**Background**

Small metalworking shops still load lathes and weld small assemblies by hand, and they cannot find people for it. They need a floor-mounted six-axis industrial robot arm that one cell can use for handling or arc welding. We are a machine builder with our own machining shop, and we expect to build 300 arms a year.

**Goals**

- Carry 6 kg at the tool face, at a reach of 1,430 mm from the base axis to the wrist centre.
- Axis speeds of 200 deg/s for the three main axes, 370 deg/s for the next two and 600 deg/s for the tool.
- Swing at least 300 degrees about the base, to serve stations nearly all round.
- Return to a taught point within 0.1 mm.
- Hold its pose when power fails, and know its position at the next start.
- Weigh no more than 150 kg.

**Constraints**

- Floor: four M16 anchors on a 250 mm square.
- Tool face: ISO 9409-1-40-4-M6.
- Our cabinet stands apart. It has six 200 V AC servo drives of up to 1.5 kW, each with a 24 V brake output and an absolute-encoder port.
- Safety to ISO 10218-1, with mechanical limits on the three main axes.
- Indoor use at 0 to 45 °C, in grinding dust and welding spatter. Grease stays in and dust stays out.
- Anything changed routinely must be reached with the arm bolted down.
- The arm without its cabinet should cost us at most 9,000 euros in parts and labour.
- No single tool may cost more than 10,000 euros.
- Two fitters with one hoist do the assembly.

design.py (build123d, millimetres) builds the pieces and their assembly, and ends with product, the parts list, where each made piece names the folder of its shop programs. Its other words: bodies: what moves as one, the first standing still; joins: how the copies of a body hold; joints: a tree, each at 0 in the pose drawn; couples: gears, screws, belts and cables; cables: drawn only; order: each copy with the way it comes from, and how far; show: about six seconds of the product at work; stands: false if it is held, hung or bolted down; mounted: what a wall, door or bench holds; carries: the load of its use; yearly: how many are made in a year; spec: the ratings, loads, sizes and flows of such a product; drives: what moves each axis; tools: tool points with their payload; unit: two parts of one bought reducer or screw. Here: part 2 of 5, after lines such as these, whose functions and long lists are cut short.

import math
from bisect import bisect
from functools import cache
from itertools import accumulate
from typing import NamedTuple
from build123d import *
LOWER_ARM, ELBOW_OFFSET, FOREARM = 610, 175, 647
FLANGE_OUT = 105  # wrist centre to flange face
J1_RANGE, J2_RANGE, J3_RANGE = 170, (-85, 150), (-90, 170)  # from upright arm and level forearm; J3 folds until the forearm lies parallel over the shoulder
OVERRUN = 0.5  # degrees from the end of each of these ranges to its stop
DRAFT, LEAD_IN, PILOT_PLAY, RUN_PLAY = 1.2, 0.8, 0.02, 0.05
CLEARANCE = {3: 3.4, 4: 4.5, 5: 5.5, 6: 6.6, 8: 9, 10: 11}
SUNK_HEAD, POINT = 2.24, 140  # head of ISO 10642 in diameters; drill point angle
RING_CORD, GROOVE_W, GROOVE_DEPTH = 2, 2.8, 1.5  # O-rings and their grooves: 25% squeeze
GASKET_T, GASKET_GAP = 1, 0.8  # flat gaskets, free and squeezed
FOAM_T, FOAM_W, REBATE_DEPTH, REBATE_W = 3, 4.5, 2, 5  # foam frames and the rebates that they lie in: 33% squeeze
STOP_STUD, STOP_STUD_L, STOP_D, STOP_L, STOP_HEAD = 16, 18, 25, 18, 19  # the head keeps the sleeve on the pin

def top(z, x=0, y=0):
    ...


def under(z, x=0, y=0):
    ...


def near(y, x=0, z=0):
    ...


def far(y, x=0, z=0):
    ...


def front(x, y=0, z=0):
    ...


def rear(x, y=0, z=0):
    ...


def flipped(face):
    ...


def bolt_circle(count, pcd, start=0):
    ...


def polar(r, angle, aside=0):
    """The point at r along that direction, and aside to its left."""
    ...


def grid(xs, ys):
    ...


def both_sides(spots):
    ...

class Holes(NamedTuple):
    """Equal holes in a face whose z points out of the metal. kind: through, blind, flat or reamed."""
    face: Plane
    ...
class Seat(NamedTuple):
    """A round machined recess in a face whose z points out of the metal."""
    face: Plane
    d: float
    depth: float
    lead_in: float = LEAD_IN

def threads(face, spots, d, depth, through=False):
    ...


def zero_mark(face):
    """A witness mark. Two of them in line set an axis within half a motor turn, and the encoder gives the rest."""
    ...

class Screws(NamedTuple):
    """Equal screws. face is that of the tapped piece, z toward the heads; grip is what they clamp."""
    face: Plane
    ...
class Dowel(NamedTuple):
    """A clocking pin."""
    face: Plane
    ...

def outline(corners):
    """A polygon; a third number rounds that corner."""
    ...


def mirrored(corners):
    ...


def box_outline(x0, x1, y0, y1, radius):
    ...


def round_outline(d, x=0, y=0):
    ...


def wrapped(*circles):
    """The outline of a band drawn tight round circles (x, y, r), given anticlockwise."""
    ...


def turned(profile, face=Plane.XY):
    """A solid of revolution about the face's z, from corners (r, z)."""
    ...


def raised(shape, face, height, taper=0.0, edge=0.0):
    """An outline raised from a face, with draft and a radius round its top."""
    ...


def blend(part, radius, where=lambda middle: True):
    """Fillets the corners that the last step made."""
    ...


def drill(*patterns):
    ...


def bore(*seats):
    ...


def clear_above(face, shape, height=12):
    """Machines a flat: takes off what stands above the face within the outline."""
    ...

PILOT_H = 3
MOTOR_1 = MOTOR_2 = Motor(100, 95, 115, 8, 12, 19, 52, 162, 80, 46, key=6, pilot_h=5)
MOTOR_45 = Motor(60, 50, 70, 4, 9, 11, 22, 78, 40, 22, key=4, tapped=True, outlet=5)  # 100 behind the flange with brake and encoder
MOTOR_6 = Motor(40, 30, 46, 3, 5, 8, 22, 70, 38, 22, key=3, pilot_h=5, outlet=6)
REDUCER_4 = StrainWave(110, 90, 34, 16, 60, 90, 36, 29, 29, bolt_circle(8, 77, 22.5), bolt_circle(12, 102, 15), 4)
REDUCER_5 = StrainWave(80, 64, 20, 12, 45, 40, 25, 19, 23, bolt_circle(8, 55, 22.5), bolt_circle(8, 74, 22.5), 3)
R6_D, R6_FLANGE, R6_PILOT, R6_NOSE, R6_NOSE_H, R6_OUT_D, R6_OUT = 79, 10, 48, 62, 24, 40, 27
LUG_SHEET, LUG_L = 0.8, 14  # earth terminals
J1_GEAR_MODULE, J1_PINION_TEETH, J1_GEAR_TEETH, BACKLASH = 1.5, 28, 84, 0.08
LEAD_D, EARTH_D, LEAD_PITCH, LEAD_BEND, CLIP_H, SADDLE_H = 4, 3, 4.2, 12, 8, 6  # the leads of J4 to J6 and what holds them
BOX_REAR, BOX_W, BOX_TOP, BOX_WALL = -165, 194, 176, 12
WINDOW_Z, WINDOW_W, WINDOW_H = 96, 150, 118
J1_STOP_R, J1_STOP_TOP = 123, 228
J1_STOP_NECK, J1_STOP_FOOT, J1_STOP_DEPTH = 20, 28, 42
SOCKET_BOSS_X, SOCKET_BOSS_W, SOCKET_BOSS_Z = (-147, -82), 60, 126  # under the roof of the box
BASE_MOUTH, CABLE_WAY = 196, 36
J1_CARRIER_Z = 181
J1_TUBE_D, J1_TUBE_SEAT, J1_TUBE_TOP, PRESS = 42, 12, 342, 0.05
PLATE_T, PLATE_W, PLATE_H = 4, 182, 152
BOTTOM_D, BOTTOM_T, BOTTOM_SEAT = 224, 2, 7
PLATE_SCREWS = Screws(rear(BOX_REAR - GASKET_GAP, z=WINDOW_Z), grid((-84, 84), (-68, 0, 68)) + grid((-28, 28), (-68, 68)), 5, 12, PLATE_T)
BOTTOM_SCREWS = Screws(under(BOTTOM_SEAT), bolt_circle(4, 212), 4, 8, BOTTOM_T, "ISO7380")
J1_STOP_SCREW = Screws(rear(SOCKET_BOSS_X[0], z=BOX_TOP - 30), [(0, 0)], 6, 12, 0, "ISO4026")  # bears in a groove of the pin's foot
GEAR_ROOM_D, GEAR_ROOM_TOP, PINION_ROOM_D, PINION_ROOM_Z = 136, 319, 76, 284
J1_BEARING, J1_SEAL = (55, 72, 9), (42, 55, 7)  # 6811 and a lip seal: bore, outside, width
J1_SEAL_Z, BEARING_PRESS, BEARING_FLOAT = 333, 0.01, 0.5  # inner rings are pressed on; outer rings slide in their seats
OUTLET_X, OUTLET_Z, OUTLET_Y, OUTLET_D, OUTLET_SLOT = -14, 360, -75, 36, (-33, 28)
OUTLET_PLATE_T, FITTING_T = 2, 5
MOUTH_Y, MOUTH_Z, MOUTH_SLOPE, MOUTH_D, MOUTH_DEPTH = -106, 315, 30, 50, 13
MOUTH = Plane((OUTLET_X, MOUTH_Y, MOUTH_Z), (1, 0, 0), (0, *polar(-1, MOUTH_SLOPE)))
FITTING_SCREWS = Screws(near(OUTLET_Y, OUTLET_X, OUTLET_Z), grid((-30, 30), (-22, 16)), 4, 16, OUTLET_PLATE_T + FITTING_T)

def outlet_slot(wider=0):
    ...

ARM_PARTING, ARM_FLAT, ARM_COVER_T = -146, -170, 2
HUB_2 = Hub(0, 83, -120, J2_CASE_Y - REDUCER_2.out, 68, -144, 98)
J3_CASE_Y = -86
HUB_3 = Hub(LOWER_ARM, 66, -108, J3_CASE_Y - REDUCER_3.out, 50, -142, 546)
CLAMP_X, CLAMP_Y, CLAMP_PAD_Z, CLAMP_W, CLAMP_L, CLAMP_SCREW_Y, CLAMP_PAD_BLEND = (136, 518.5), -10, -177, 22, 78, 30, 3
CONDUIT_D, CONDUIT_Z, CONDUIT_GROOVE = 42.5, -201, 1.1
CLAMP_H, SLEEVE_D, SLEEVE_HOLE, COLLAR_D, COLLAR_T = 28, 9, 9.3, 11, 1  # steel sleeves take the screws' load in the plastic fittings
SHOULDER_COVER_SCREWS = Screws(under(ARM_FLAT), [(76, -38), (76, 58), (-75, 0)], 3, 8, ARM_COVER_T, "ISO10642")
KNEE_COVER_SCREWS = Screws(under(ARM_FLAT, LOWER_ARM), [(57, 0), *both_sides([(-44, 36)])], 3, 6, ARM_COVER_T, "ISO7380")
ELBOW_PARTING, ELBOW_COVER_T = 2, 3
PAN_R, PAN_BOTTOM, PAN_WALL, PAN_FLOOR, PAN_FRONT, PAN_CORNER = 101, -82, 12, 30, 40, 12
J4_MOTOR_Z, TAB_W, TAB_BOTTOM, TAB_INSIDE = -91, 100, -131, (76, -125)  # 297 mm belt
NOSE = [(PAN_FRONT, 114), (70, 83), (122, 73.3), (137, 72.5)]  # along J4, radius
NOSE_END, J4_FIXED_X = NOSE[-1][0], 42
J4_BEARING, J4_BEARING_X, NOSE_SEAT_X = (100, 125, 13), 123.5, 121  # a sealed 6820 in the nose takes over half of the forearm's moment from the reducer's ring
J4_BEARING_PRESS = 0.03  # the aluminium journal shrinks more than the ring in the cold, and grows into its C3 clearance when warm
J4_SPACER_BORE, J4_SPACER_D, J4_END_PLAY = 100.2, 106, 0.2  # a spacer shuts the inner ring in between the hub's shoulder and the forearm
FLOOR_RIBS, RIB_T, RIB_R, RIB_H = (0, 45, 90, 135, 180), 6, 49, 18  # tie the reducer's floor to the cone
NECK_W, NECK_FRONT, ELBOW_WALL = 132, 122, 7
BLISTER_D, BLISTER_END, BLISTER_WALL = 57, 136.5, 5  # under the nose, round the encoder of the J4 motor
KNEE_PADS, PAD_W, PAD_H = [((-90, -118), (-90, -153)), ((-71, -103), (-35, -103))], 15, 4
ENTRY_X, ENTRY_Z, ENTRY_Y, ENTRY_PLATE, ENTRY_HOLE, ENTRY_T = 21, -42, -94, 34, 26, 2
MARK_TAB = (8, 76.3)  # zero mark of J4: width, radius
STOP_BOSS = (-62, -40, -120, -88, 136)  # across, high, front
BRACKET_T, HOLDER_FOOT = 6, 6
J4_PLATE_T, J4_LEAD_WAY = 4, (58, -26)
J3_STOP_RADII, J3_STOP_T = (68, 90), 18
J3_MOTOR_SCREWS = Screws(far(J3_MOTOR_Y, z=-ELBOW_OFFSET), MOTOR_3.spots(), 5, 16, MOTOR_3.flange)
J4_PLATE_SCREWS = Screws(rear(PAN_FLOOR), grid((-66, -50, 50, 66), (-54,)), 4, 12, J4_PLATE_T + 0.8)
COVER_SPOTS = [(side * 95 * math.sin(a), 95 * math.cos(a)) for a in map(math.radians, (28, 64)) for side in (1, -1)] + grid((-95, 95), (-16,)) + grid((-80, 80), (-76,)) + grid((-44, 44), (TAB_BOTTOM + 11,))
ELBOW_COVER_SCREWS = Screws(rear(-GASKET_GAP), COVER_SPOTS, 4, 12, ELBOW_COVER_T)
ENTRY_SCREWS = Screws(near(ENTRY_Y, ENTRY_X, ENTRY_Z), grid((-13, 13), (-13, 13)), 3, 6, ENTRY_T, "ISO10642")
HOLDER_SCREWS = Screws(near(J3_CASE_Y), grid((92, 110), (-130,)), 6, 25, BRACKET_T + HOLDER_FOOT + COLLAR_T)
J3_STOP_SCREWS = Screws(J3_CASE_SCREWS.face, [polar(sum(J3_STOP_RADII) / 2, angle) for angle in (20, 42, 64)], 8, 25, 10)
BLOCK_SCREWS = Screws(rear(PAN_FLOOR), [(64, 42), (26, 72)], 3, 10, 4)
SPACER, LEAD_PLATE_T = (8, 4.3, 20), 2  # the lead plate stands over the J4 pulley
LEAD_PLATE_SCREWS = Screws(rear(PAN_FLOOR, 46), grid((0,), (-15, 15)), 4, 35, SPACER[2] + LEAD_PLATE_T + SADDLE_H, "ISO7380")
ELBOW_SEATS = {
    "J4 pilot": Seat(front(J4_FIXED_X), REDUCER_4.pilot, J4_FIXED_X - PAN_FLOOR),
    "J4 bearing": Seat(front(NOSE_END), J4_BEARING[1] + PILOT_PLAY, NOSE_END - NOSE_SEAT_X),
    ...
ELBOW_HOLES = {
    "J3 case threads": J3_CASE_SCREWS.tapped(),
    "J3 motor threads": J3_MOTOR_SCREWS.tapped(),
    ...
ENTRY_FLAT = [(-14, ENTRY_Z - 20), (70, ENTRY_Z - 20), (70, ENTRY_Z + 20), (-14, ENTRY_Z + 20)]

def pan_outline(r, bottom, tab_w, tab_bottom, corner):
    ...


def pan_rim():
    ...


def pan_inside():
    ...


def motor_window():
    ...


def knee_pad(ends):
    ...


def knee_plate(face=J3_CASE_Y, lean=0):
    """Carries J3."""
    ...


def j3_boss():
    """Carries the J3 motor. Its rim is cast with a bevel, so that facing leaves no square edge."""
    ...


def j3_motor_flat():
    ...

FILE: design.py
@cache
def elbow_outside():
    (x0, r0), (x1, r1), *tip = NOSE
    with BuildPart() as elbow:
        add(raised(pan_rim(), front(ELBOW_PARTING), NOSE_END - ELBOW_PARTING, DRAFT))
        add(turned([(0, 0), (150, 0), (150, x0), (r0, x0), (r1, x1, 12), *((r, x) for x, r in tip), (0, NOSE_END)], front(0)), mode=Mode.INTERSECT)
        blend(elbow, 4, lambda p: p.X < x1 and p.Z > PAN_BOTTOM + 15)
        add(raised(box_outline(-NECK_W / 2, NECK_W / 2, TAB_BOTTOM - 0.5, 0, 8), front(ELBOW_PARTING), NECK_FRONT - ELBOW_PARTING, DRAFT, edge=5))
        blend(elbow, 4, lambda p: p.X > x0 + 2)
        add(raised(round_outline(BLISTER_D), front(NECK_FRONT - 6, z=J4_MOTOR_Z), BLISTER_END - NECK_FRONT + 6, DRAFT, edge=6))
        add(raised(pan_rim(), front(0), ELBOW_PARTING))
        add(raised(box_outline(J3_CASE_Y + 5, -60, -100, PAN_BOTTOM + 6, 2), front(ELBOW_PARTING), PAN_FRONT - 6, DRAFT))
        add(raised(box_outline(*STOP_BOSS[:4], 4), front(NECK_FRONT - 6), STOP_BOSS[4] - NECK_FRONT + 6, 3, edge=2))
        add(knee_plate())
        add(j3_boss())
        for ends in KNEE_PADS:
            add(raised(knee_pad(ends), near(J3_CASE_Y), PAD_H))
        w, r = MARK_TAB
        add(raised(box_outline(-r, -68, -w / 2, w / 2, 2), front(x1 + 10), NOSE_END - x1 - 10, DRAFT / 2))
    return elbow.part


@cache
def elbow_room():
    with BuildPart() as room:
        add(turned([(0, J4_FIXED_X), (88, J4_FIXED_X, 3), (88, 52, 3), (76, 66, 10), (67, NOSE_SEAT_X, 4), (58, NOSE_SEAT_X), (58, NOSE_END), (0, NOSE_END)], front(0)))
        add(raised(box_outline(ELBOW_WALL - NECK_W / 2 + 2, NECK_W / 2 - ELBOW_WALL - 2, TAB_INSIDE[1] + 1, 0, 6), front(J4_FIXED_X), NECK_FRONT - 6 - J4_FIXED_X, edge=3))
        add(raised(round_outline(BLISTER_D - 2 * BLISTER_WALL), front(NECK_FRONT - 8, z=J4_MOTOR_Z), BLISTER_END - BLISTER_WALL - NECK_FRONT + 8, edge=2))
        rib = outline([(RIB_R, J4_FIXED_X - 1), (PAN_R, J4_FIXED_X - 1), (PAN_R, J4_FIXED_X + RIB_H + 12), (RIB_R + 1, J4_FIXED_X + RIB_H - 6, 3)])
        add([front(0).location * Rot(0, 0, angle) * raised(rib, near(RIB_T / 2), RIB_T) for angle in FLOOR_RIBS], mode=Mode.SUBTRACT)
        add(raised(motor_window(), front(PAN_FLOOR), J4_FIXED_X - PAN_FLOOR + 4))
        add(raised(pan_inside(), front(0), PAN_FLOOR))
    return room.part


def make_elbow_housing():
    with BuildPart() as elbow:
        add(elbow_outside())
        add(elbow_room(), mode=Mode.SUBTRACT)
        clear_above(near(ENTRY_Y), outline(ENTRY_FLAT))
        clear_above(J3_MOTOR_SCREWS.face, j3_motor_flat(), 5)
        bore(*ELBOW_SEATS.values())
        drill(*ELBOW_HOLES.values())
    return elbow.part


# ---------------------------------------------------------------- forearm
ROOT_X, FOREARM_R, FOREARM_NEAR, ROOT_WALL = 140, 56, -115, 16
REAR_COVER_END, SIDE_COVER_X, COVER_SEAM, PLUG_X = 301, 349, 517, 336
LAND_STEP_X, LAND_STEP = 318, 0.6
SEAM_RIB_W, SEAM_RIB_Y = 12, -102  # backs the seam between the middle and the tip cover
REAR_COVER_T, SIDE_COVER_T, COVER_GAP = 6, 4, 0.3
REAR_SEAT, SIDE_SEAT = FOREARM_NEAR + REAR_COVER_T, FOREARM_NEAR + SIDE_COVER_T
# the far side: where its bevel leaves the flank, its face, half the width of that face
BACK_REAR, BACK_MID, BACK_STEP = (-10, 42, 29), (-22, 37, 31), (304, 326)
TIP_FAR, WRIST_ROOM_R = -45, 100
FOREARM_WALL, RIM, WINDOW_R, TIP_WINDOW_R, WINDOW_CORNER = 6, -97, 43, 40, 10
J5_FLANGE_Y = -42
J5_FIXED_Y = J5_FLANGE_Y - REDUCER_5.flange - REDUCER_5.body_length
J5_FLOOR_Y, J5_MOTOR_X, J5_MOTOR_Y, J5_PLATE_T = J5_FIXED_Y - 6, FOREARM - 216, -76, 4  # 552 mm belt
HUB_SPIGOT, HUB_WEB, J4_TUBE, J5_TUBE = 44, 10, (26, 22, 34), (17, 13, 24)  # tubes: outside, bore, flange
TUBE_FLANGE_T = 2
SCREW_LINE = 49

J4_HUB_SCREWS = Screws(rear(ROOT_X), bolt_circle(6, 68, 30), 6, 20, HUB_WEB)
J5_FIXED_SCREWS = Screws(near(J5_FIXED_Y, FOREARM), REDUCER_5.fixed_bolts, 3, 12, J5_FIXED_Y - J5_FLOOR_Y)
J5_PLATE_SCREWS = Screws(near(J5_MOTOR_Y, J5_MOTOR_X), grid((-42, 42), (-35, 35)), 4, 12, J5_PLATE_T + 0.8)
REAR_COVER_SCREWS = Screws(near(REAR_SEAT), both_sides([(ROOT_X + 7, SCREW_LINE), (REAR_COVER_END - 11, SCREW_LINE)]), 4, 8, 2)
MID_COVER_SCREWS = Screws(near(SIDE_SEAT), both_sides([(SIDE_COVER_X + 7, SCREW_LINE), (COVER_SEAM - 7, SCREW_LINE)]), 3, 10, SIDE_COVER_T, "ISO10642")
TIP_SPOTS = both_sides([(-36, SCREW_LINE), (5, SCREW_LINE - 0.5), bolt_circle(1, 2 * SCREW_LINE, 36)[0]])
TIP_COVER_SCREWS = Screws(near(SIDE_SEAT, FOREARM), TIP_SPOTS, 3, 10, SIDE_COVER_T, "ISO10642")
ACCESSORY_SCREWS = Screws(top(FOREARM_R - 1.2), [(538, -68), (549, -68), (622, -91), (633, -91)], 4, 4, 0, "ISO4026")
FAR_WALL, MID_WALL, WALL_BLOCK_X = BACK_REAR[1] - FOREARM_WALL, BACK_MID[1] - FOREARM_WALL, 232  # inner faces
# The wrist's leads are clipped where their J4 loop ends; those of J6 run on behind the J5 motor, and their J5 loop starts at the last clip
WALL_CLIPS, CLIP_SPOTS = [(198, FAR_WALL), (372, MID_WALL), (470, MID_WALL)], grid((0,), (-14, 14))
WALL_CLIP_SCREWS = [Screws(far(y, x), CLIP_SPOTS, 3, 12, FOREARM_WALL, "ISO10642") for x, y in WALL_CLIPS]
WALL_BLOCK_SCREWS = Screws(near(FAR_WALL, WALL_BLOCK_X), grid((0,), (-16, 16)), 3, 8, BLOCK_SCREWS.grip)
FOREARM_EARTH = Screws(near(FAR_WALL), [(276, -9)], 5, 6, LUG_SHEET)
GUIDE_SCREWS = Screws(near(J5_FLOOR_Y, FOREARM), both_sides([(-36, 27)]), 3, 10, 3, "ISO7380")
J4_DOWEL = Dowel(rear(ROOT_X), (34, 0), 5, 12)
FOREARM_SEATS = {
    "hub spigot": Seat(rear(ROOT_X), HUB_SPIGOT, PILOT_H + TUBE_FLANGE_T + 0.1),
    "cable way": Seat(rear(ROOT_X + PILOT_H + TUBE_FLANGE_T), J4_TUBE[1] + 2, ROOT_WALL, 0),
    "J5 flange relief": Seat(far(TIP_FAR, FOREARM), REDUCER_5.d + 3, 14),
    "J5 body relief": Seat(far(TIP_FAR - 14, FOREARM), REDUCER_5.body + 1, TIP_FAR - 14 - J5_FIXED_Y, 0),
    "J5 pilot": Seat(far(J5_FIXED_Y, FOREARM), REDUCER_5.pilot, J5_FIXED_Y - J5_FLOOR_Y),
}
FOREARM_HOLES = {
    "hub threads": J4_HUB_SCREWS.tapped(),
    "dowel hole": J4_DOWEL.hole(),
    "J5 screw holes": J5_FIXED_SCREWS.clear(),
    "motor plate threads": J5_PLATE_SCREWS.tapped(),
    "lead guide threads": GUIDE_SCREWS.tapped(),
    "rear cover threads": REAR_COVER_SCREWS.tapped(),
    "middle cover threads": MID_COVER_SCREWS.tapped(),
    "tip cover threads": TIP_COVER_SCREWS.tapped(),
    "accessory threads": threads(top(FOREARM_R), ACCESSORY_SCREWS.spots, 4, FOREARM_WALL + 2, True),
    **{f"clip screw holes {k + 1}": screws.clear() for k, screws in enumerate(WALL_CLIP_SCREWS)},
    "J4 zero mark": zero_mark(far(FOREARM_R - 3, ROOT_X + 6)),
    "J5 zero mark": zero_mark(under(1 - FOREARM_R, FOREARM, TIP_FAR - 6)),
    "plug block threads": WALL_BLOCK_SCREWS.tapped(through=FOREARM_WALL),
    "earth thread": FOREARM_EARTH.tapped(through=FOREARM_WALL),
    "service port": threads(near(FOREARM_NEAR), [(PLUG_X, 0)], 8, RIM - FOREARM_NEAR, True)._replace(sink=round(SUNK_HEAD * 8, 1)),
}


def round_nosed(x0, r, x1=FOREARM, corner=0.5):
    """The forearm's side outline: square at x0, round about J5."""
    return wrapped((x1, 0, r), (x0 + corner, r - corner, corner), (x0 + corner, corner - r, corner))


def back_section(x, back, inset=0.0, y0=FOREARM_NEAR - 20):
    """The forearm's section with its bevelled far side, wider than its flanks."""
    leave, face, half = back
    slope = (FOREARM_R - 2 - half) / (face - leave)
    wide = FOREARM_R + 6
    knee = leave - 8 / slope - inset * math.hypot(1, slope) / slope
    side = [(y0, wide), (knee, wide), (face - inset, wide - slope * (face - inset - knee), 12 - inset)]
    return front(x) * outline(side + [(y, -z, *r) for y, z, *r in side[::-1]])


@cache
def forearm_outside():
    with BuildPart() as forearm:
        add(raised(round_nosed(ROOT_X - 6, FOREARM_R), far(FOREARM_NEAR), 180, DRAFT / 1.1))
        loft([back_section(x, back) for x, back in ((ROOT_X - 10, BACK_REAR), (BACK_STEP[0], BACK_REAR), (BACK_STEP[1], BACK_MID), (FOREARM + 70, BACK_MID))], ruled=True, mode=Mode.INTERSECT)
        add(raised(round_outline(2 * WRIST_ROOM_R, FOREARM), far(TIP_FAR), 100, -2), mode=Mode.SUBTRACT)
        fillet([e for e in forearm.edges() if BACK_MID[0] - 3 < (e @ 0.5).Y < 0 and abs((e @ 0.5).Z) > FOREARM_R - 3 and abs((e % 0.5).X) > 0.7], 8)
        add(raised(wrapped((0, 0, FOREARM_R - 3), (-40, FOREARM_R - 3, 1), (-40, 3 - FOREARM_R, 1)), front(ROOT_X - 6), ROOT_WALL + 2))
    return forearm.part


def rear_window(wider=0):
    return box_outline(ROOT_X + ROOT_WALL - wider, REAR_COVER_END - 18 + wider, -WINDOW_R - wider, WINDOW_R + wider, WINDOW_CORNER + wider)


def over_rib(half):
    return box_outline(COVER_SEAM - 2 * SEAM_RIB_W, COVER_SEAM + 2 * SEAM_RIB_W, -half, half, 1)


def side_windows(wider=0):
    """The belt's window on both sides of the seam's rib."""
    rib, corner = SEAM_RIB_W / 2 - wider, WINDOW_CORNER + wider
    return box_outline(SIDE_COVER_X + 14 - wider, COVER_SEAM - rib, -WINDOW_R - wider, WINDOW_R + wider, corner), round_nosed(COVER_SEAM + rib, TIP_WINDOW_R + wider, corner=corner)


def side_frame(width):
    """Round both side windows and over the rib between them."""
    with BuildSketch() as frame:
        add([*side_windows(width), over_rib(TIP_WINDOW_R - 6 + width)])
    return frame.sketch


@cache
def forearm_room():
    inside = FOREARM_R - FOREARM_WALL
    with BuildPart() as room:
        add(raised(round_nosed(ROOT_X + ROOT_WALL, inside, corner=6), far(RIM), 150, DRAFT / 1.1))
        with BuildPart(mode=Mode.INTERSECT):
            loft([back_section(x, back, FOREARM_WALL) for x, back in ((ROOT_X, BACK_REAR), (BACK_STEP[0] - 2, BACK_REAR), (BACK_STEP[1] - 2, BACK_MID), (FOREARM + 70, BACK_MID))], ruled=True)
        add(raised(round_outline(2 * (WRIST_ROOM_R + FOREARM_WALL + 2), FOREARM), far(TIP_FAR - FOREARM_WALL), 100), mode=Mode.SUBTRACT)
        add(raised(round_outline(2 * inside + 4, FOREARM), far(J5_FLOOR_Y), 60), mode=Mode.SUBTRACT)
        for x, z in J5_PLATE_SCREWS.spots:
            rib = wrapped((x, z, 6), (x, 1.8 * z, 7))
            add(raised(rib, far(J5_MOTOR_Y + 2, J5_MOTOR_X), 110), mode=Mode.SUBTRACT)
            add(raised(round_outline(11, x, z), far(J5_MOTOR_Y, J5_MOTOR_X), 2), mode=Mode.SUBTRACT)
        add(raised(over_rib(TIP_WINDOW_R), near(RIM), RIM - SEAM_RIB_Y))
        for window in (rear_window(), *side_windows()):
            add(raised(window, near(RIM), RIM - FOREARM_NEAR))
    return room.part


def cover_seats():
    return [(near(REAR_SEAT), box_outline(ROOT_X - 20, REAR_COVER_END, -80, 80, 1)), (near(SIDE_SEAT), box_outline(SIDE_COVER_X, FOREARM + 80, -80, 80, 1)),
            (near(FOREARM_NEAR + LAND_STEP), box_outline(ROOT_X, LAND_STEP_X, -80, 80, 1))]


def gasket_rebates():
    """The covers are drawn down on the metal round them, so the squeeze of the foam does not depend on the screws."""
    return [(near(REAR_SEAT + REBATE_DEPTH), rear_window(REBATE_W)), (near(SIDE_SEAT + REBATE_DEPTH), side_frame(REBATE_W))]


def make_forearm():
    with BuildPart() as forearm:
        add(forearm_outside())
        add(forearm_room(), mode=Mode.SUBTRACT)
        split(bisect_by=front(ROOT_X))
        for seat in cover_seats() + gasket_rebates():
            clear_above(*seat)
        bore(*FOREARM_SEATS.values())
        drill(*FOREARM_HOLES.values())
    return forearm.part


# ---------------------------------------------------------------- wrist housing
WRIST_FRONT, WRIST_REAR, WRIST_R, WRIST_HUB_R, WRIST_FAR, WRIST_PORT = 52, -52, 40.5, 43, 41, 42
WRIST_FLOOR = -31
WRIST_BORE, WRIST_COVER_D, WRIST_COVER_T = 58, WRIST_PORT + 16, 2
ADAPTER_T, ADAPTER_SPIGOT, ADAPTER_SPIGOT_H = 10, 62, 4
J6_MOUNT_X = WRIST_FRONT + ADAPTER_T

J5_OUT_SCREWS = Screws(near(J5_FLANGE_Y), REDUCER_5.out_bolts, 3, 18, REDUCER_5.flange)
J6_CASE_SCREWS = Screws(front(WRIST_FRONT), bolt_circle(6, 71), 4, 28, ADAPTER_T + R6_FLANGE)
WRIST_COVER_SCREWS = Screws(far(WRIST_FAR + GASKET_GAP), bolt_circle(4, WRIST_PORT + 8, 45), 3, 8, WRIST_COVER_T, "ISO7380")
WRIST_EARTH = Screws(far(WRIST_FLOOR), [(-9, 12)], 4, 5, LUG_SHEET)
WRIST_SADDLE_SCREWS = Screws(far(WRIST_FLOOR, 15), grid((0,), (-9.5, 9.5)), 3, 12, SADDLE_H, "ISO7380")
J5_DOWEL = Dowel(near(J5_FLANGE_Y), (37, 0), 3, 10)
WRIST_SEATS = {
    "J5 pilot": Seat(near(J5_FLANGE_Y), REDUCER_5.out_pilot, PILOT_H + TUBE_FLANGE_T + 0.1),
    "cable way": Seat(near(J5_FLANGE_Y + PILOT_H + TUBE_FLANGE_T), J5_TUBE[0] + 1, 7, 0),
    "adapter": Seat(front(WRIST_FRONT), ADAPTER_SPIGOT, ADAPTER_SPIGOT_H + 1),
}
WRIST_HOLES = {
    "dowel hole": J5_DOWEL.hole(),
    "J5 threads": J5_OUT_SCREWS.tapped(),
    "J6 threads": J6_CASE_SCREWS.tapped(),
    "cover threads": WRIST_COVER_SCREWS.under_gasket(),
    "earth thread": WRIST_EARTH.tapped(through=WRIST_FLOOR - J5_FLANGE_Y - PILOT_H - TUBE_FLANGE_T),
    "saddle threads": WRIST_SADDLE_SCREWS.tapped(through=WRIST_FLOOR - J5_FLANGE_Y - PILOT_H - TUBE_FLANGE_T),
    "J5 zero mark": zero_mark(under(-WRIST_HUB_R, y=J5_FLANGE_Y + 6)),
    "J6 zero mark": zero_mark(under(-WRIST_R, WRIST_FRONT - 5)),
}


@cache
def wrist_outside():
    with BuildPart() as wrist:
        add(turned([(0, WRIST_REAR - 1.5), (26, WRIST_REAR, 16), (35, -22, 40), (37, 0), (WRIST_R, 36, 60), (WRIST_R, WRIST_FRONT), (0, WRIST_FRONT)], front(0)))
        add(turned([(0, J5_FLANGE_Y), (WRIST_HUB_R, J5_FLANGE_Y), (WRIST_HUB_R, 2, 40), (WRIST_COVER_D / 2 + 1, WRIST_FAR - 3, 3), (WRIST_COVER_D / 2 + 1, WRIST_FAR), (0, WRIST_FAR)], far(0)))
        blend(wrist, 3)
    return wrist.part


@cache
def wrist_room():
    lead_room = [(WRIST_BORE / 2, 14), (WRIST_BORE / 2 + 2.5, 23), (WRIST_BORE / 2 + 2.5, 35, 4), (WRIST_BORE / 2, 40)]
    with BuildPart() as room:
        add(turned([(0, WRIST_REAR + 5), (22, WRIST_REAR + 5, 8), (WRIST_BORE / 2 - 0.5, -24), *lead_room, (WRIST_BORE / 2, WRIST_FRONT + 4), (0, WRIST_FRONT + 4)], front(0)))
        add(turned([(0, WRIST_FLOOR - 3), (8, WRIST_FLOOR - 3), (11, WRIST_FLOOR), (26, WRIST_FLOOR, 4), (36, -20, 6), (36, 2, 30), (WRIST_PORT / 2, WRIST_FAR - 9, 3), (WRIST_PORT / 2, WRIST_FAR + 4), (0, WRIST_FAR + 4)], far(0)))
    return room.part


def make_wrist_housing():
    with BuildPart() as wrist:
        add(wrist_outside())
        add(wrist_room(), mode=Mode.SUBTRACT)
        bore(*WRIST_SEATS.values())
        drill(*WRIST_HOLES.values())
    return wrist.part


# ---------------------------------------------------------------- covers and plates, each lying on z = 0
SOCKET_AT, SOCKET_CUTOUT = (54, 4), (35, 60)  # panel cut-out of a size 10B housing
SOCKET_SCREWS = Screws(PLATE_SCREWS.face.offset(PLATE_T), [(SOCKET_AT[0] + u, SOCKET_AT[1] + v) for u, v in grid((-16, 16), (-41.5, 41.5))], 4, 8, 4)
SIGNAL_SPOTS, SIGNAL_CUTOUT, SIGNAL_HOLES = [(10, 20), (10, -14)], 20, grid((-10.2, 10.2), (-10.2, 10.2))  # M23 flange sockets
SIGNAL_SCREWS = Screws(SOCKET_SCREWS.face, [(x + u, y + v) for x, y in SIGNAL_SPOTS for u, v in SIGNAL_HOLES], 3, 6, 2.5)
# The cells come out with a hatch of their own, while the robot stays bolted down and plugged in
HATCH_U, HATCH, HATCH_OPENING, HATCH_T = -42, (72, 122, 4), (50, 100, 3), 3
HATCH_SCREWS = Screws(rear(BOX_REAR - PLATE_T - 2 * GASKET_GAP, -HATCH_U, WINDOW_Z), grid((-30.5, 30.5), (-46, 0, 46)), 4, 8, HATCH_T)
BOARD_W, BOARD_H, BOARD_T, BOARD_CORNER, STANDOFF = 46, 96, 1.6, 2, (4.2, 8)
BOARD_HOLES, BOARD_PLUG = grid((-19, 19), (-44, 44)), (6, 42, BOARD_T)
CELL_SPOTS, HOLDER_PEGS = grid((-10, 10), (-8,)), [(-6, -23.3), (6, 23.3)]  # two AA holders and their fixing holes
EARTH_STUD = (10, -48)
OUTLET_PLATE = [(-36, -40, 3), (36, -40, 3), (36, 33, 8), (-36, 33, 14)]
BUFFER_AT, BUFFER_D, BUFFER_Y = (157, -114), 25, -121  # backs up the stop pin's sleeve at the folded end
BUFFER_THREAD = threads(top(BRACKET_T), [BUFFER_AT], 6, BRACKET_T, True)
BRACKET = [(89, -150, 4), (146, -154, 4), (173, -102, 9), (76, -104, 4)]
SLOT_TRAVEL = 4
J4_PLATE = [(40, -56, 3), (44, -45, 3), (74, -45, 3), (74, -65, 3), (34, -65, 2), (34, J4_MOTOR_Z - 30, 4)]  # one half
J5_PLATE_L, J5_PLATE_H = 100, 82
TIP_PLUGS = Screws(near(FOREARM_NEAR, FOREARM), both_sides([(-36, 14)]), 3, 6, 0, "ISO10642")  # blank two threads for the clip of a tool's hose
TIP_PLUG_THREADS = TIP_PLUGS.tapped(top(SIDE_COVER_T), SIDE_COVER_T)._replace(sink=round(SUNK_HEAD * TIP_PLUGS.d, 1))
BLOCK_MIDDLE = [(a + b) / 2 for a, b in zip(*BLOCK_SCREWS.spots)]
BLOCK_TURN = math.degrees(math.atan2(BLOCK_SCREWS.spots[0][1] - BLOCK_MIDDLE[1], BLOCK_SCREWS.spots[0][0] - BLOCK_MIDDLE[0]))
COVER_EDGE, COVER_CHAMFER = 3, 1


def flat_piece(shape, thickness, *holes):
    with BuildPart() as piece:
        extrude(shape, amount=thickness)
        drill(*holes)
    return piece.part


def connector_plate_outline():
    with BuildSketch() as plate:
        RectangleRounded(PLATE_W, PLATE_H, 4)
        with Locations(SOCKET_AT):
            RectangleRounded(*SOCKET_CUTOUT, 2, mode=Mode.SUBTRACT)
        with Locations(*SIGNAL_SPOTS):
            Circle(SIGNAL_CUTOUT / 2, mode=Mode.SUBTRACT)
        with Locations((HATCH_U, 0)):
            RectangleRounded(*HATCH_OPENING, mode=Mode.SUBTRACT)
    return plate.sketch


STANDOFF_HOLES = Holes(top(HATCH_T), BOARD_HOLES, STANDOFF[0], HATCH_T)
CONNECTOR_PLATE_DRILLED = [SOCKET_SCREWS.tapped(top(PLATE_T), PLATE_T), SIGNAL_SCREWS.tapped(top(PLATE_T), PLATE_T),
                           HATCH_SCREWS.tapped(top(PLATE_T, HATCH_U), PLATE_T), Holes(top(PLATE_T), [EARTH_STUD], 5, PLATE_T)]


def make_connector_plate():
    return flat_piece(connector_plate_outline(), PLATE_T, PLATE_SCREWS.clear(Plane.XY), *CONNECTOR_PLATE_DRILLED)


def centred_outline(w, h, radius):
    return box_outline(-w / 2, w / 2, -h / 2, h / 2, radius)


def make_battery_hatch():
    return flat_piece(centred_outline(*HATCH), HATCH_T, HATCH_SCREWS.clear(Plane.XY), STANDOFF_HOLES)


def make_bottom_cover():
    return flat_piece(round_outline(BOTTOM_D), BOTTOM_T, BOTTOM_SCREWS.clear(Plane.XY))


def make_outlet_plate():
    with BuildSketch() as shape:
        add(outline(OUTLET_PLATE))
        add(outlet_slot(1), mode=Mode.SUBTRACT)
    return flat_piece(shape.sketch, OUTLET_PLATE_T, Holes(top(OUTLET_PLATE_T), FITTING_SCREWS.spots, CLEARANCE[4], OUTLET_PLATE_T))


J3_STOP_HOLES = {"counterbores": Holes(top(J3_STOP_T), J3_STOP_SCREWS.spots, 14, J3_STOP_T - J3_STOP_SCREWS.grip, "flat"), "screw holes": J3_STOP_SCREWS.clear(Plane.XY)}


def make_j3_stop():
    """An arc round the J3 reducer; the arm's stop pin meets one end when folded and the other when thrown back."""
    folded, opened = -90 - J3_RANGE[0] + OVERRUN, 270 - J3_RANGE[1] - OVERRUN
    with BuildSketch() as shape:
        Circle(J3_STOP_RADII[1])
        Circle(J3_STOP_RADII[0], mode=Mode.SUBTRACT)
        ends = [polar(r, angle, side * STOP_D / 2) for angle, side, radii in ((folded, 1, (50, 140)), (opened, -1, (140, 50))) for r in radii]
        add(outline(ends), mode=Mode.INTERSECT)
        fillet(shape.vertices(), 1.5)
    return flat_piece(shape.sketch, J3_STOP_T, *J3_STOP_HOLES.values())


def make_shoulder_cover():
    end = HUB_2.flat_end - 13
    return flat_piece(wrapped((0, 0, HUB_2.r - 2), (end, -34, 12), (end, 56, 12)), ARM_COVER_T, SHOULDER_COVER_SCREWS.clear(Plane.XY))


def make_arm_end_cover():
    end = HUB_3.flat_end + 14 - LOWER_ARM
    with BuildSketch() as shape:
        add(wrapped((0, 0, HUB_3.r - 2), (end, 50, 2), (end, -42, 2)))
        split(bisect_by=front(end - 1))
    return flat_piece(shape.sketch, ARM_COVER_T, KNEE_COVER_SCREWS.clear(Plane.XY))


def make_holder_bracket():
    return flat_piece(outline(BRACKET), BRACKET_T, Holes(top(BRACKET_T), HOLDER_SCREWS.spots, CLEARANCE[6], BRACKET_T), BUFFER_THREAD)


def make_entry_plate():
    half = ENTRY_PLATE / 2 + 1
    return flat_piece(box_outline(-half, half, -half, half, 3), ENTRY_T, ENTRY_SCREWS.clear(Plane.XY), Holes(top(ENTRY_T), [(0, 0)], ENTRY_HOLE, ENTRY_T))


def elbow_cover_outline():
    return pan_outline(PAN_R - 0.5, PAN_BOTTOM + 0.5, TAB_W - 1, TAB_BOTTOM + 0.5, PAN_CORNER)


def make_elbow_cover():
    with BuildPart() as cover:
        extrude(elbow_cover_outline(), amount=ELBOW_COVER_T)
        chamfer(cover.faces().sort_by(Axis.Z)[-1].edges(), COVER_CHAMFER)
        drill(ELBOW_COVER_SCREWS.clear(Plane.XY))
    return cover.part


def make_lead_plate():
    """Keeps the wrist's leads off the J4 pulley and belt, and carries their saddle."""
    axis = LEAD_PLATE_SCREWS.face.origin.Y
    low, high = ((*spot, 7) for spot in LEAD_PLATE_SCREWS.spots)
    return flat_piece(wrapped((axis, 0, 30), high, low), LEAD_PLATE_T, Holes(top(LEAD_PLATE_T), [(axis, 0)], J4_TUBE[0] + 2, LEAD_PLATE_T),
                      Holes(top(LEAD_PLATE_T), LEAD_PLATE_SCREWS.spots, CLEARANCE[LEAD_PLATE_SCREWS.d], LEAD_PLATE_T))


def motor_plate(shape, thickness, motor_at, slots, slot_angle):
    """Carries a belt motor; its slots tension the belt."""
    with BuildSketch() as plate:
        add(shape)
        with Locations(*slots):
            SlotCenterToCenter(SLOT_TRAVEL, CLEARANCE[4], slot_angle, mode=Mode.SUBTRACT)
        with Locations(motor_at):
            Circle(MOTOR_45.pilot / 2 + 0.15, mode=Mode.SUBTRACT)
            with Locations(*MOTOR_45.spots()):
                Circle(CLEARANCE[MOTOR_45.bolt] / 2, mode=Mode.SUBTRACT)
    return flat_piece(plate.sketch, thickness)


def make_j4_motor_plate():
    return motor_plate(outline(mirrored(J4_PLATE)), J4_PLATE_T, (0, J4_MOTOR_Z), J4_PLATE_SCREWS.spots, 90)


def make_j5_motor_plate():
    return motor_plate(box_outline(-J5_PLATE_L / 2, J5_PLATE_L / 2, -J5_PLATE_H / 2, J5_PLATE_H / 2, 4), J5_PLATE_T, (0, 0), J5_PLATE_SCREWS.spots, 0)


COVER_R = FOREARM_R - 0.4
REAR_COVER_X = (ROOT_X + 0.5, REAR_COVER_END - COVER_GAP)
MID_COVER_X = (SIDE_COVER_X + COVER_GAP, COVER_SEAM - COVER_GAP / 2)
NOTCH_D = 9  # the heads of the rear cover's screws lie in notches that are open to its edges


def side_cover(shape, thickness, *holes):
    """A forearm cover: its upper, lower and round edges are rounded, its seams are square."""
    with BuildPart() as cover:
        extrude(shape, amount=thickness)
        rim = cover.faces().sort_by(Axis.Z)[-1].edges()
        fillet(rim - rim.filter_by(Axis.Y), COVER_EDGE)
        drill(*holes)
    return cover.part


def strip(x0, x1):
    return outline([(x0, -COVER_R), (x1, -COVER_R), (x1, COVER_R), (x0, COVER_R)])


def tip_cover_outline():
    seam = COVER_SEAM + COVER_GAP / 2 - FOREARM
    with BuildSketch() as shape:
        with BuildLine():
            Polyline((0, COVER_R), (seam, COVER_R), (seam, -COVER_R), (0, -COVER_R))
            ThreePointArc((0, -COVER_R), (COVER_R, 0), (0, COVER_R))
        make_face()
    return shape.sketch


def screw_notches():
    return [wrapped((x, y, NOTCH_D / 2), (x, math.copysign(COVER_R + NOTCH_D / 2, y), NOTCH_D / 2)) for x, y in REAR_COVER_SCREWS.spots]


def make_rear_cover():
    with BuildPart() as cover:
        add(side_cover(strip(*REAR_COVER_X), REAR_COVER_T, REAR_COVER_SCREWS.clear(Plane.XY)))
        for notch in screw_notches():
            clear_above(top(REAR_COVER_SCREWS.grip), notch)
    return cover.part

def make_middle_cover():
    return side_cover(strip(*MID_COVER_X), SIDE_COVER_T, MID_COVER_SCREWS.clear(Plane.XY))


def make_tip_cover():
    return side_cover(tip_cover_outline(), SIDE_COVER_T, TIP_COVER_SCREWS.clear(Plane.XY), TIP_PLUG_THREADS)


def make_wrist_cover():
    return flat_piece(round_outline(WRIST_COVER_D), WRIST_COVER_T, WRIST_COVER_SCREWS.clear(Plane.XY))


# Covers that are opened in service lie on gaskets
def gasket(shape, windows, spots, d):
    with BuildSketch() as sheet:
        add(shape)
        add(list(windows), mode=Mode.SUBTRACT)
        with Locations(*spots):
            Circle(CLEARANCE[d] / 2, mode=Mode.SUBTRACT)
    return flat_piece(sheet.sketch, GASKET_T)


def make_plate_gasket():
    window = box_outline(-WINDOW_W / 2, WINDOW_W / 2, -WINDOW_H / 2, WINDOW_H / 2, 10)
    return gasket(box_outline(1 - PLATE_W / 2, PLATE_W / 2 - 1, 1 - PLATE_H / 2, PLATE_H / 2 - 1, 3), [window], PLATE_SCREWS.spots, PLATE_SCREWS.d)


def make_elbow_gasket():
    return gasket(pan_outline(PAN_R - 1, PAN_BOTTOM + 1, TAB_W - 2, TAB_BOTTOM + 1, PAN_CORNER), [pan_inside()], COVER_SPOTS, ELBOW_COVER_SCREWS.d)


def make_hatch_gasket():
    return gasket(centred_outline(*HATCH), [centred_outline(*HATCH_OPENING)], HATCH_SCREWS.spots, HATCH_SCREWS.d)


def foam_frame(shape, windows):
    """Self-adhesive closed-cell EPDM. It presses with 0.25 N a mm, so the forearm's covers need screws only at their corners."""
    with BuildSketch() as sheet:
        add(shape)
        add(list(windows), mode=Mode.SUBTRACT)
    return flat_piece(sheet.sketch, FOAM_T)


def make_rear_gasket():
    return foam_frame(rear_window(FOAM_W), [rear_window()])


def make_side_gasket():
    return foam_frame(side_frame(FOAM_W), side_windows())


def make_wrist_gasket():
    return gasket(round_outline(WRIST_COVER_D), [round_outline(WRIST_PORT)], WRIST_COVER_SCREWS.spots, WRIST_COVER_SCREWS.d)


def make_battery_board():
    fixings = [Holes(top(BOARD_T, *cell), HOLDER_PEGS, 2.6, BOARD_T) for cell in CELL_SPOTS]
    return flat_piece(box_outline(-BOARD_W / 2, BOARD_W / 2, -BOARD_H / 2, BOARD_H / 2, BOARD_CORNER), BOARD_T, Holes(top(BOARD_T), BOARD_HOLES, 3.2, BOARD_T), *fixings)


# ---------------------------------------------------------------- conduit fittings
CLAMP_AXIS, CLAMP_WALL, CLAMP_SKIN, CLAMP_DRAFT = CLAMP_PAD_Z - CONDUIT_Z, 5.5, 3, 1
CLAMP_SPOTS = grid((0,), (-CLAMP_SCREW_Y, CLAMP_SCREW_Y))
HOLDER_AT, HOLDER_TILT, HOLDER_RING = (96, -80, 29), 52, (58, 16)  # ring's centre on the bracket; its tilt; outside and width


def clamp_block(height):
    return raised(box_outline(-CLAMP_W / 2, CLAMP_W / 2, -CLAMP_L / 2, CLAMP_L / 2, 2), Plane.XY, height, CLAMP_DRAFT)


def clamp_bore(axis):
    """Its rib sits in one of the conduit's grooves."""
    r, rib = CONDUIT_D / 2, CONDUIT_D / 2 - CONDUIT_GROOVE + 0.1
    return turned([(0, -CLAMP_W), (r, -CLAMP_W), (r, -0.85), (rib, -0.5), (rib, 0.5), (r, 0.85), (r, CLAMP_W), (0, CLAMP_W)], front(0, z=axis))


def clamp_barrel(r, axis):
    return raised(round_outline(2 * r), front(-CLAMP_W, z=axis), 2 * CLAMP_W)


def saddle_pockets():
    """Cored out from below to an even wall."""
    x, end = CLAMP_W / 2 - CLAMP_SKIN, CLAMP_L / 2 - CLAMP_SKIN
    with BuildPart() as pockets:
        for side in (1, -1):
            for y0, y1 in ((9, CLAMP_SCREW_Y - 8), (CLAMP_SCREW_Y - 5.5, end)):
                add(raised(box_outline(-x, x, *sorted((side * y0, side * y1)), 1.5), Plane.XY, CLAMP_AXIS - CLAMP_SKIN, CLAMP_DRAFT))
        add(clamp_barrel(CONDUIT_D / 2 + CLAMP_SKIN, CLAMP_AXIS), mode=Mode.SUBTRACT)
    return pockets.part


def cap_pockets():
    """Cored out on both sides of the rib."""
    with BuildPart() as pockets:
        for side in (1, -1):
            add(raised(box_outline(*sorted((side * CLAMP_SKIN / 2, side * (CLAMP_W / 2 - CLAMP_SKIN))), -20, 20, 1), Plane.XY, CLAMP_AXIS, CLAMP_DRAFT))
        add(clamp_barrel(CONDUIT_D / 2 + CLAMP_WALL - CLAMP_SKIN, 0), mode=Mode.INTERSECT)
    return pockets.part


def make_clamp_saddle():
    with BuildPart() as saddle:
        add(clamp_block(CLAMP_AXIS))
        add([clamp_bore(CLAMP_AXIS), saddle_pockets()], mode=Mode.SUBTRACT)
        drill(Holes(top(CLAMP_AXIS), CLAMP_SPOTS, SLEEVE_HOLE, CLAMP_SKIN))
    return saddle.part


def make_clamp_cap():
    half, seat = CLAMP_L / 2 + 0.5, CLAMP_H - CLAMP_AXIS
    with BuildSketch() as profile:
        add(outline([(-half, 0), (half, 0), (half, seat + 5, 3), (-half, seat + 5, 3)]))
        Circle(CONDUIT_D / 2 + CLAMP_WALL)
    with BuildPart() as cap:
        add(raised(profile.sketch, front(-CLAMP_W), 2 * CLAMP_W))
        add(clamp_block(CONDUIT_D), mode=Mode.INTERSECT)
        add([clamp_bore(0), cap_pockets(), *(raised(box_outline(-8, 8, -5.8, 5.8, 2), top(seat, *spot), 12, -CLAMP_DRAFT) for spot in CLAMP_SPOTS)], mode=Mode.SUBTRACT)
        drill(Holes(top(seat), CLAMP_SPOTS, SLEEVE_HOLE, seat))
    return cap.part


HOOD_W, HOOD_WALL, HOOD_OUT, HOOD_TOP = 44, 3, 36, 31
FITTING_FACE = FITTING_SCREWS.face.offset(OUTLET_PLATE_T)
FITTING_MOUTH = Plane(FITTING_FACE.location.inverse() * MOUTH.location)


def hood(inset):
    """Leads the cables from the turret's slot down to the conduit."""
    (_, low, out), high = FITTING_MOUTH.from_local_coords((0, 0, -MOUTH_DEPTH - 2)), HOOD_TOP - inset
    side = [(high, -1), (high, 12 - inset, 8), (low + 24, HOOD_OUT - inset, 12), (low + 6, HOOD_OUT - 5 - inset), (low - 6 + inset, out - 8), (low - 6 + inset, -1)]
    with BuildPart() as duct:
        add(raised(outline(side), front(inset - HOOD_W / 2), HOOD_W - 2 * inset))
        add(raised(wrapped((0, low, HOOD_W / 2 - inset), (0, HOOD_TOP - HOOD_W / 2, HOOD_W / 2 - inset)), top(-1), HOOD_OUT + 2), mode=Mode.INTERSECT)
    return duct.part


def make_conduit_fitting():
    r, groove = CONDUIT_D / 2, CONDUIT_D / 2 - CONDUIT_GROOVE + 0.3
    barb = [(r, -3.5), (groove, -5), (groove, -5.5), (r, -5.5)]  # snaps into one of the conduit's grooves
    foot = OUTLET_PLATE[0][1] - 3
    with BuildPart() as fitting:
        extrude(outline(OUTLET_PLATE), amount=FITTING_T)
        add(hood(0))
        add(turned([(0, 0), (MOUTH_D / 2, 0, 1.5), (MOUTH_D / 2, -MOUTH_DEPTH - 2), (HOOD_W / 2 - 2, -MOUTH_DEPTH - 14), (0, -MOUTH_DEPTH - 14)], FITTING_MOUTH))
        add(raised(outline([(40, 0), (foot, 0), (foot - 1, 2.5), (-90, 2.5), (-90, -20), (40, -20)]), front(-50), 100), mode=Mode.SUBTRACT)
        with BuildPart(mode=Mode.SUBTRACT):
            add(hood(HOOD_WALL))
            add(turned([(0, 1), (r, 1), *barb, (r, -MOUTH_DEPTH), (OUTLET_D / 2, -MOUTH_DEPTH), (OUTLET_D / 2 - 2, -MOUTH_DEPTH - 11), (0, -MOUTH_DEPTH - 11)], FITTING_MOUTH))
            split(bisect_by=top(FITTING_T))
            extrude(box_outline(-OUTLET_D / 2, OUTLET_D / 2, OUTLET_SLOT[0], HOOD_TOP - 9, 12), amount=FITTING_T + 2)
        drill(Holes(top(FITTING_T), FITTING_SCREWS.spots, CLEARANCE[4], FITTING_T))
    return fitting.part


def holder_ring_plane():
    tilt = math.radians(HOLDER_TILT)
    return Plane(HOLDER_AT, (0, 1, 0), (math.cos(tilt), 0, -math.sin(tilt)))


def make_conduit_holder():
    outer, width = HOLDER_RING
    xs, (y,) = {x for x, _ in HOLDER_SCREWS.spots}, {y for _, y in HOLDER_SCREWS.spots}
    ring_foot = HOLDER_AT[1] - outer / 2
    with BuildPart() as holder:
        extrude(box_outline(min(xs) - 9, max(xs) + 9, y - 9, ring_foot + 5, 4), amount=HOLDER_FOOT)
        add(raised(outline([(min(xs) - 2, 0), (max(xs) + 7, 0), (HOLDER_AT[0] + 10, HOLDER_AT[2] + 2, 4), (HOLDER_AT[0] - 12, HOLDER_AT[2] - 6, 4)]), near(ring_foot + 5), 9))
        add(turned([(0, -width / 2), (outer / 2, -width / 2, 3), (outer / 2, width / 2, 3), (0, width / 2)], holder_ring_plane()))
        r, groove = CONDUIT_D / 2, CONDUIT_D / 2 - CONDUIT_GROOVE + 0.3
        barb = [(r, -3.5), (groove, -2), (groove, -1.5), (r, -1.5)]  # snaps into one of the conduit's grooves
        add(turned([(0, -width), (r, -width), *barb, (r, width / 2 - 3), (OUTLET_D / 2, width / 2 - 3), (OUTLET_D / 2, width / 2 + 1), (0, width / 2 + 1)], holder_ring_plane()), mode=Mode.SUBTRACT)
        drill(Holes(top(HOLDER_FOOT), HOLDER_SCREWS.spots, SLEEVE_HOLE, HOLDER_FOOT))
    return holder.part


# The lead guide stands on the floor of J5, with x from that axis
APRON_X, APRON_W, DUCT_X, DUCT_W, DUCT_WALL, DUCT_Z = (-161, -31), 70, -60, 15, 2, (19, 30)


def make_lead_guide():
    """Its apron keeps the loop of J6's leads behind the belt. Its duct takes them, free to turn, between the belt's runs and over the pulley into the J5 tube."""
    (low, high), half, back = DUCT_Z, DUCT_W / 2, DUCT_X - DUCT_W / 2
    outside = [(back - DUCT_WALL, 0), (APRON_X[1], 0), (APRON_X[1], low, 2), (half + DUCT_WALL, low), (half + DUCT_WALL, high), (back - DUCT_WALL, high)]
    inside = [(back, -1), (back + DUCT_W, -1), (back + DUCT_W, low + DUCT_WALL, 10), (half, low + DUCT_WALL), (half, high + 1), (back, high + 1)]
    with BuildPart() as guide:
        extrude(box_outline(*APRON_X, -APRON_W / 2, APRON_W / 2, 4), amount=GUIDE_SCREWS.grip)
        add(raised(outline(outside), near(half + DUCT_WALL), DUCT_W + 2 * DUCT_WALL))
        add(raised(outline(inside), near(half), DUCT_W), mode=Mode.SUBTRACT)
        drill(Holes(top(low + DUCT_WALL), [(0, 0)], J5_TUBE[1] + 1, DUCT_WALL), GUIDE_SCREWS.clear(Plane.XY))
    return guide.part


# ---------------------------------------------------------------- turned pieces and gears
GEAR_Z, GEAR_W, GEAR_HUB, GEAR_PILOT, GEAR_BORE, GEAR_PILOT_H = 297, 18, 60, 50, 45, 5
GEAR_SHOULDER = GEAR_ROOM_TOP - GEAR_Z
PINION_L, PINION_W, PINION_HUB = 49, 20, 34
GEAR_SCREWS = Screws(top(GEAR_Z), bolt_circle(6, 78), 5, 20, GEAR_W - 6)
J4_OUT_X = J4_FIXED_X + REDUCER_4.body_length + REDUCER_4.flange
HUB_L = ROOT_X - J4_OUT_X
J4_SPACER_X = J4_BEARING_X + J4_BEARING[2]
J4_SPACER_L = ROOT_X - J4_SPACER_X - J4_END_PLAY
J4_OUT_SCREWS = Screws(rear(J4_OUT_X), REDUCER_4.out_bolts, 4, 25, REDUCER_4.flange)
LEAD_PLATE_X = PAN_FLOOR - SPACER[2] - LEAD_PLATE_T
J4_TUBE_L = ROOT_X + PILOT_H + TUBE_FLANGE_T - LEAD_PLATE_X
J5_TUBE_L = J5_FLANGE_Y + PILOT_H + TUBE_FLANGE_T - (J5_FIXED_Y - REDUCER_5.shaft_out) + 1
J6_MOTOR_SCREWS = Screws(rear(WRIST_FRONT - ADAPTER_SPIGOT_H), MOTOR_6.spots(), 3, 10, MOTOR_6.flange)
# tool face: ISO 9409-1-40-4-M6
FLANGE_D, FLANGE_RECESS, FLANGE_PCD, FLANGE_SPIGOT = 50, 25, 40, 10
FLANGE_X = J6_MOUNT_X + R6_OUT
FLANGE_T = FLANGE_OUT - FLANGE_X
FLANGE_SCREWS = Screws(front(FLANGE_X), bolt_circle(6, 17), 4, 14, 6)
J6_DOWEL = Dowel(rear(FLANGE_X), (0, 16), 3, 8)


def chamfered(r0, r1, z0, z1, c=0.5):
    return [(r0 + c, z0), (r1 - c, z0), (r1, z0 + c), (r1, z1 - c), (r1 - c, z1), (r0 + c, z1), (r0, z1 - c), (r0, z0 + c)]


J1_TUBE_L = J1_TUBE_TOP - J1_CARRIER_Z + J1_TUBE_SEAT


def j1_tube_profile():
    return chamfered(CABLE_WAY / 2, (J1_TUBE_D + PRESS) / 2, 0, J1_TUBE_L, 1)


def make_j1_cable_tube():
    return turned(j1_tube_profile())


J1_STOP_L, J1_STOP_CONE = J1_STOP_TOP - BOX_TOP, (-4, 3)


def j1_stop_profile():
    """z = 0 is the mouth of its socket; a cone leads from the foot to the neck."""
    foot, neck, (low, high) = J1_STOP_FOOT / 2 - RUN_PLAY, J1_STOP_NECK / 2, J1_STOP_CONE
    root, z = -SOCKET_BOSS_X[0] - J1_STOP_R - J1_STOP_SCREW.length, J1_STOP_SCREW.face.origin.Z - BOX_TOP
    groove = [(foot, z - 3.5), (root, z - 3.5), (root, z + 3.5), (foot, z + 3.5)]
    return [(0, -J1_STOP_DEPTH), (foot - 1, -J1_STOP_DEPTH), (foot, 1 - J1_STOP_DEPTH), *groove, (foot, low), (neck, high), (neck, J1_STOP_L - 1), (neck - 1, J1_STOP_L), (0, J1_STOP_L)]


def make_j1_stop_pin():
    return turned(j1_stop_profile())


def guide_tube_profile(sizes, length):
    outer, inner, flange = (d / 2 for d in sizes)
    return [(inner + 0.8, 0), (flange, 0), (flange, TUBE_FLANGE_T), (outer, TUBE_FLANGE_T), (outer, length - 0.5), (outer - 0.5, length), (inner + 0.8, length), (inner, length - 0.8), (inner, 0.8)]


def make_j4_cable_tube():
    return turned(guide_tube_profile(J4_TUBE, J4_TUBE_L))


def make_j5_cable_tube():
    return turned(guide_tube_profile(J5_TUBE, J5_TUBE_L))


def gear_outline(teeth, module=J1_GEAR_MODULE, pressure=math.radians(20)):
    """Involute teeth, the first on +x."""
    pitch = module * teeth / 2
    base, tip, root = pitch * math.cos(pressure), pitch + module, pitch - 1.25 * module

    def half_angle(r):
        a = math.acos(min(base / r, 1))
        return (math.pi * module / 2 - BACKLASH) / (2 * pitch) + math.tan(pressure) - pressure - math.tan(a) + a

    def at(r, angle):
        return r * math.cos(angle), r * math.sin(angle)

    radii = (root, (root + tip) / 2, tip)
    with BuildSketch() as gear:
        with BuildLine():
            for k in range(teeth):
                a, step = k * math.tau / teeth, math.tau / teeth
                ThreePointArc(*(at(r, a - half_angle(r)) for r in radii))
                ThreePointArc(at(tip, a - half_angle(tip)), at(tip, a), at(tip, a + half_angle(tip)))
                ThreePointArc(*(at(r, a + half_angle(r)) for r in radii[::-1]))
                ThreePointArc(at(root, a + half_angle(root)), at(root, a + step / 2), at(root, a + step - half_angle(root)))
        make_face()
    return gear.sketch


def keyway_top(shaft, key):
    return shaft / 2 + 0.4 * key + 0.4


def keyed_bore(shaft, key, z0, z1):
    add(raised(round_outline(shaft + PILOT_PLAY), top(z0), z1 - z0), mode=Mode.SUBTRACT)
    add(raised(outline(grid((0,), (-key / 2, key / 2)) + grid((keyway_top(shaft, key),), (key / 2, -key / 2))), top(z0), z1 - z0), mode=Mode.SUBTRACT)


def make_j1_pinion():
    with BuildPart() as pinion:
        extrude(round_outline(PINION_HUB), amount=PINION_L - PINION_W)
        chamfer(pinion.edges().sort_by(Axis.Z)[0], 0.5)
        extrude(top(PINION_L - PINION_W) * gear_outline(J1_PINION_TEETH), amount=PINION_W)
        keyed_bore(MOTOR_1.shaft, MOTOR_1.key, 0, PINION_L)
        bore(Seat(under(0), MOTOR_1.shaft + PILOT_PLAY, 1, 0.5))
    return pinion.part


GEAR_HOLES = {"counterbores": Holes(top(GEAR_W), GEAR_SCREWS.spots, 10, GEAR_W - GEAR_SCREWS.grip, "flat"), "screw holes": GEAR_SCREWS.clear(Plane.XY)}
GEAR_JOURNAL, GEAR_L = J1_BEARING[0] + BEARING_PRESS, GEAR_SHOULDER + J1_BEARING[2]


def make_j1_centre_gear():
    with BuildPart() as gear:
        extrude(gear_outline(J1_GEAR_TEETH), amount=GEAR_W)
        add(turned([(0, GEAR_W), (GEAR_HUB / 2, GEAR_W), (GEAR_HUB / 2, GEAR_SHOULDER), (GEAR_JOURNAL / 2, GEAR_SHOULDER), (GEAR_JOURNAL / 2, GEAR_L - LEAD_IN), (GEAR_JOURNAL / 2 - LEAD_IN, GEAR_L), (0, GEAR_L)]))
        bore(Seat(under(0), GEAR_PILOT, GEAR_PILOT_H + 1), Seat(under(0), GEAR_BORE, GEAR_L, 0))
        drill(*GEAR_HOLES.values())
    return gear.part


def output_hub_profile():
    r, bore_r, spigot, way = REDUCER_4.d / 2, REDUCER_4.out_pilot / 2, (HUB_SPIGOT - PILOT_PLAY) / 2, (J4_TUBE[0] + 0.2) / 2
    journal, shoulder = (J4_BEARING[0] + J4_BEARING_PRESS) / 2, J4_BEARING_X - J4_OUT_X
    return [(bore_r + LEAD_IN, 0), (r - LEAD_IN, 0), (r, LEAD_IN), (r, shoulder - 0.5), (r - 0.5, shoulder), (journal, shoulder), (journal, HUB_L - LEAD_IN), (journal - LEAD_IN, HUB_L),
            (spigot, HUB_L), (spigot, HUB_L + PILOT_H - 0.5), (spigot - 0.5, HUB_L + PILOT_H), (way, HUB_L + PILOT_H), (way, HUB_L - HUB_WEB), (bore_r, HUB_L - HUB_WEB), (bore_r, LEAD_IN)]


HUB_PLACE = flipped(rear(J4_OUT_X)).location
HUB_HOLES = {"reducer threads": J4_OUT_SCREWS.tapped(under(0)), "forearm screw holes": J4_HUB_SCREWS.clear(under(HUB_L)), "dowel hole": J4_DOWEL.slip_hole(HUB_PLACE)}


def make_j4_output_hub():
    with BuildPart() as hub:
        add(turned(output_hub_profile()))
        drill(*HUB_HOLES.values())
    return hub.part


def bearing_spacer_profile():
    return chamfered(J4_SPACER_BORE / 2, J4_SPACER_D / 2, 0, J4_SPACER_L, 0.3)


def make_j4_bearing_spacer():
    return turned(bearing_spacer_profile())


def motor_adapter_profile():
    r, spigot, motor, pilot = WRIST_R, (ADAPTER_SPIGOT - PILOT_PLAY) / 2, MOTOR_6.pilot / 2, R6_PILOT / 2
    low, ring = -ADAPTER_SPIGOT_H, motor + 1.3 * RING_CORD
    return [(ring, low), (spigot - 0.5, low), (spigot, low + 0.5), (spigot, 0), (r - 0.5, 0), (r, 0.5), (r, ADAPTER_T - 0.5), (r - 0.5, ADAPTER_T),
            (pilot + 0.5, ADAPTER_T), (pilot, ADAPTER_T - 0.5), (pilot, ADAPTER_T - PILOT_H - 1), (motor, ADAPTER_T - PILOT_H - 1),
            (motor, low + GROOVE_DEPTH + 0.5), (motor + 0.5, low + GROOVE_DEPTH), (ring, low + GROOVE_DEPTH)]


J6_GREASE_PLUG = Screws(far(WRIST_R, z=ADAPTER_T - PILOT_H - 1.5), [(0, 0)], 4, 4, 0, "ISO4026")
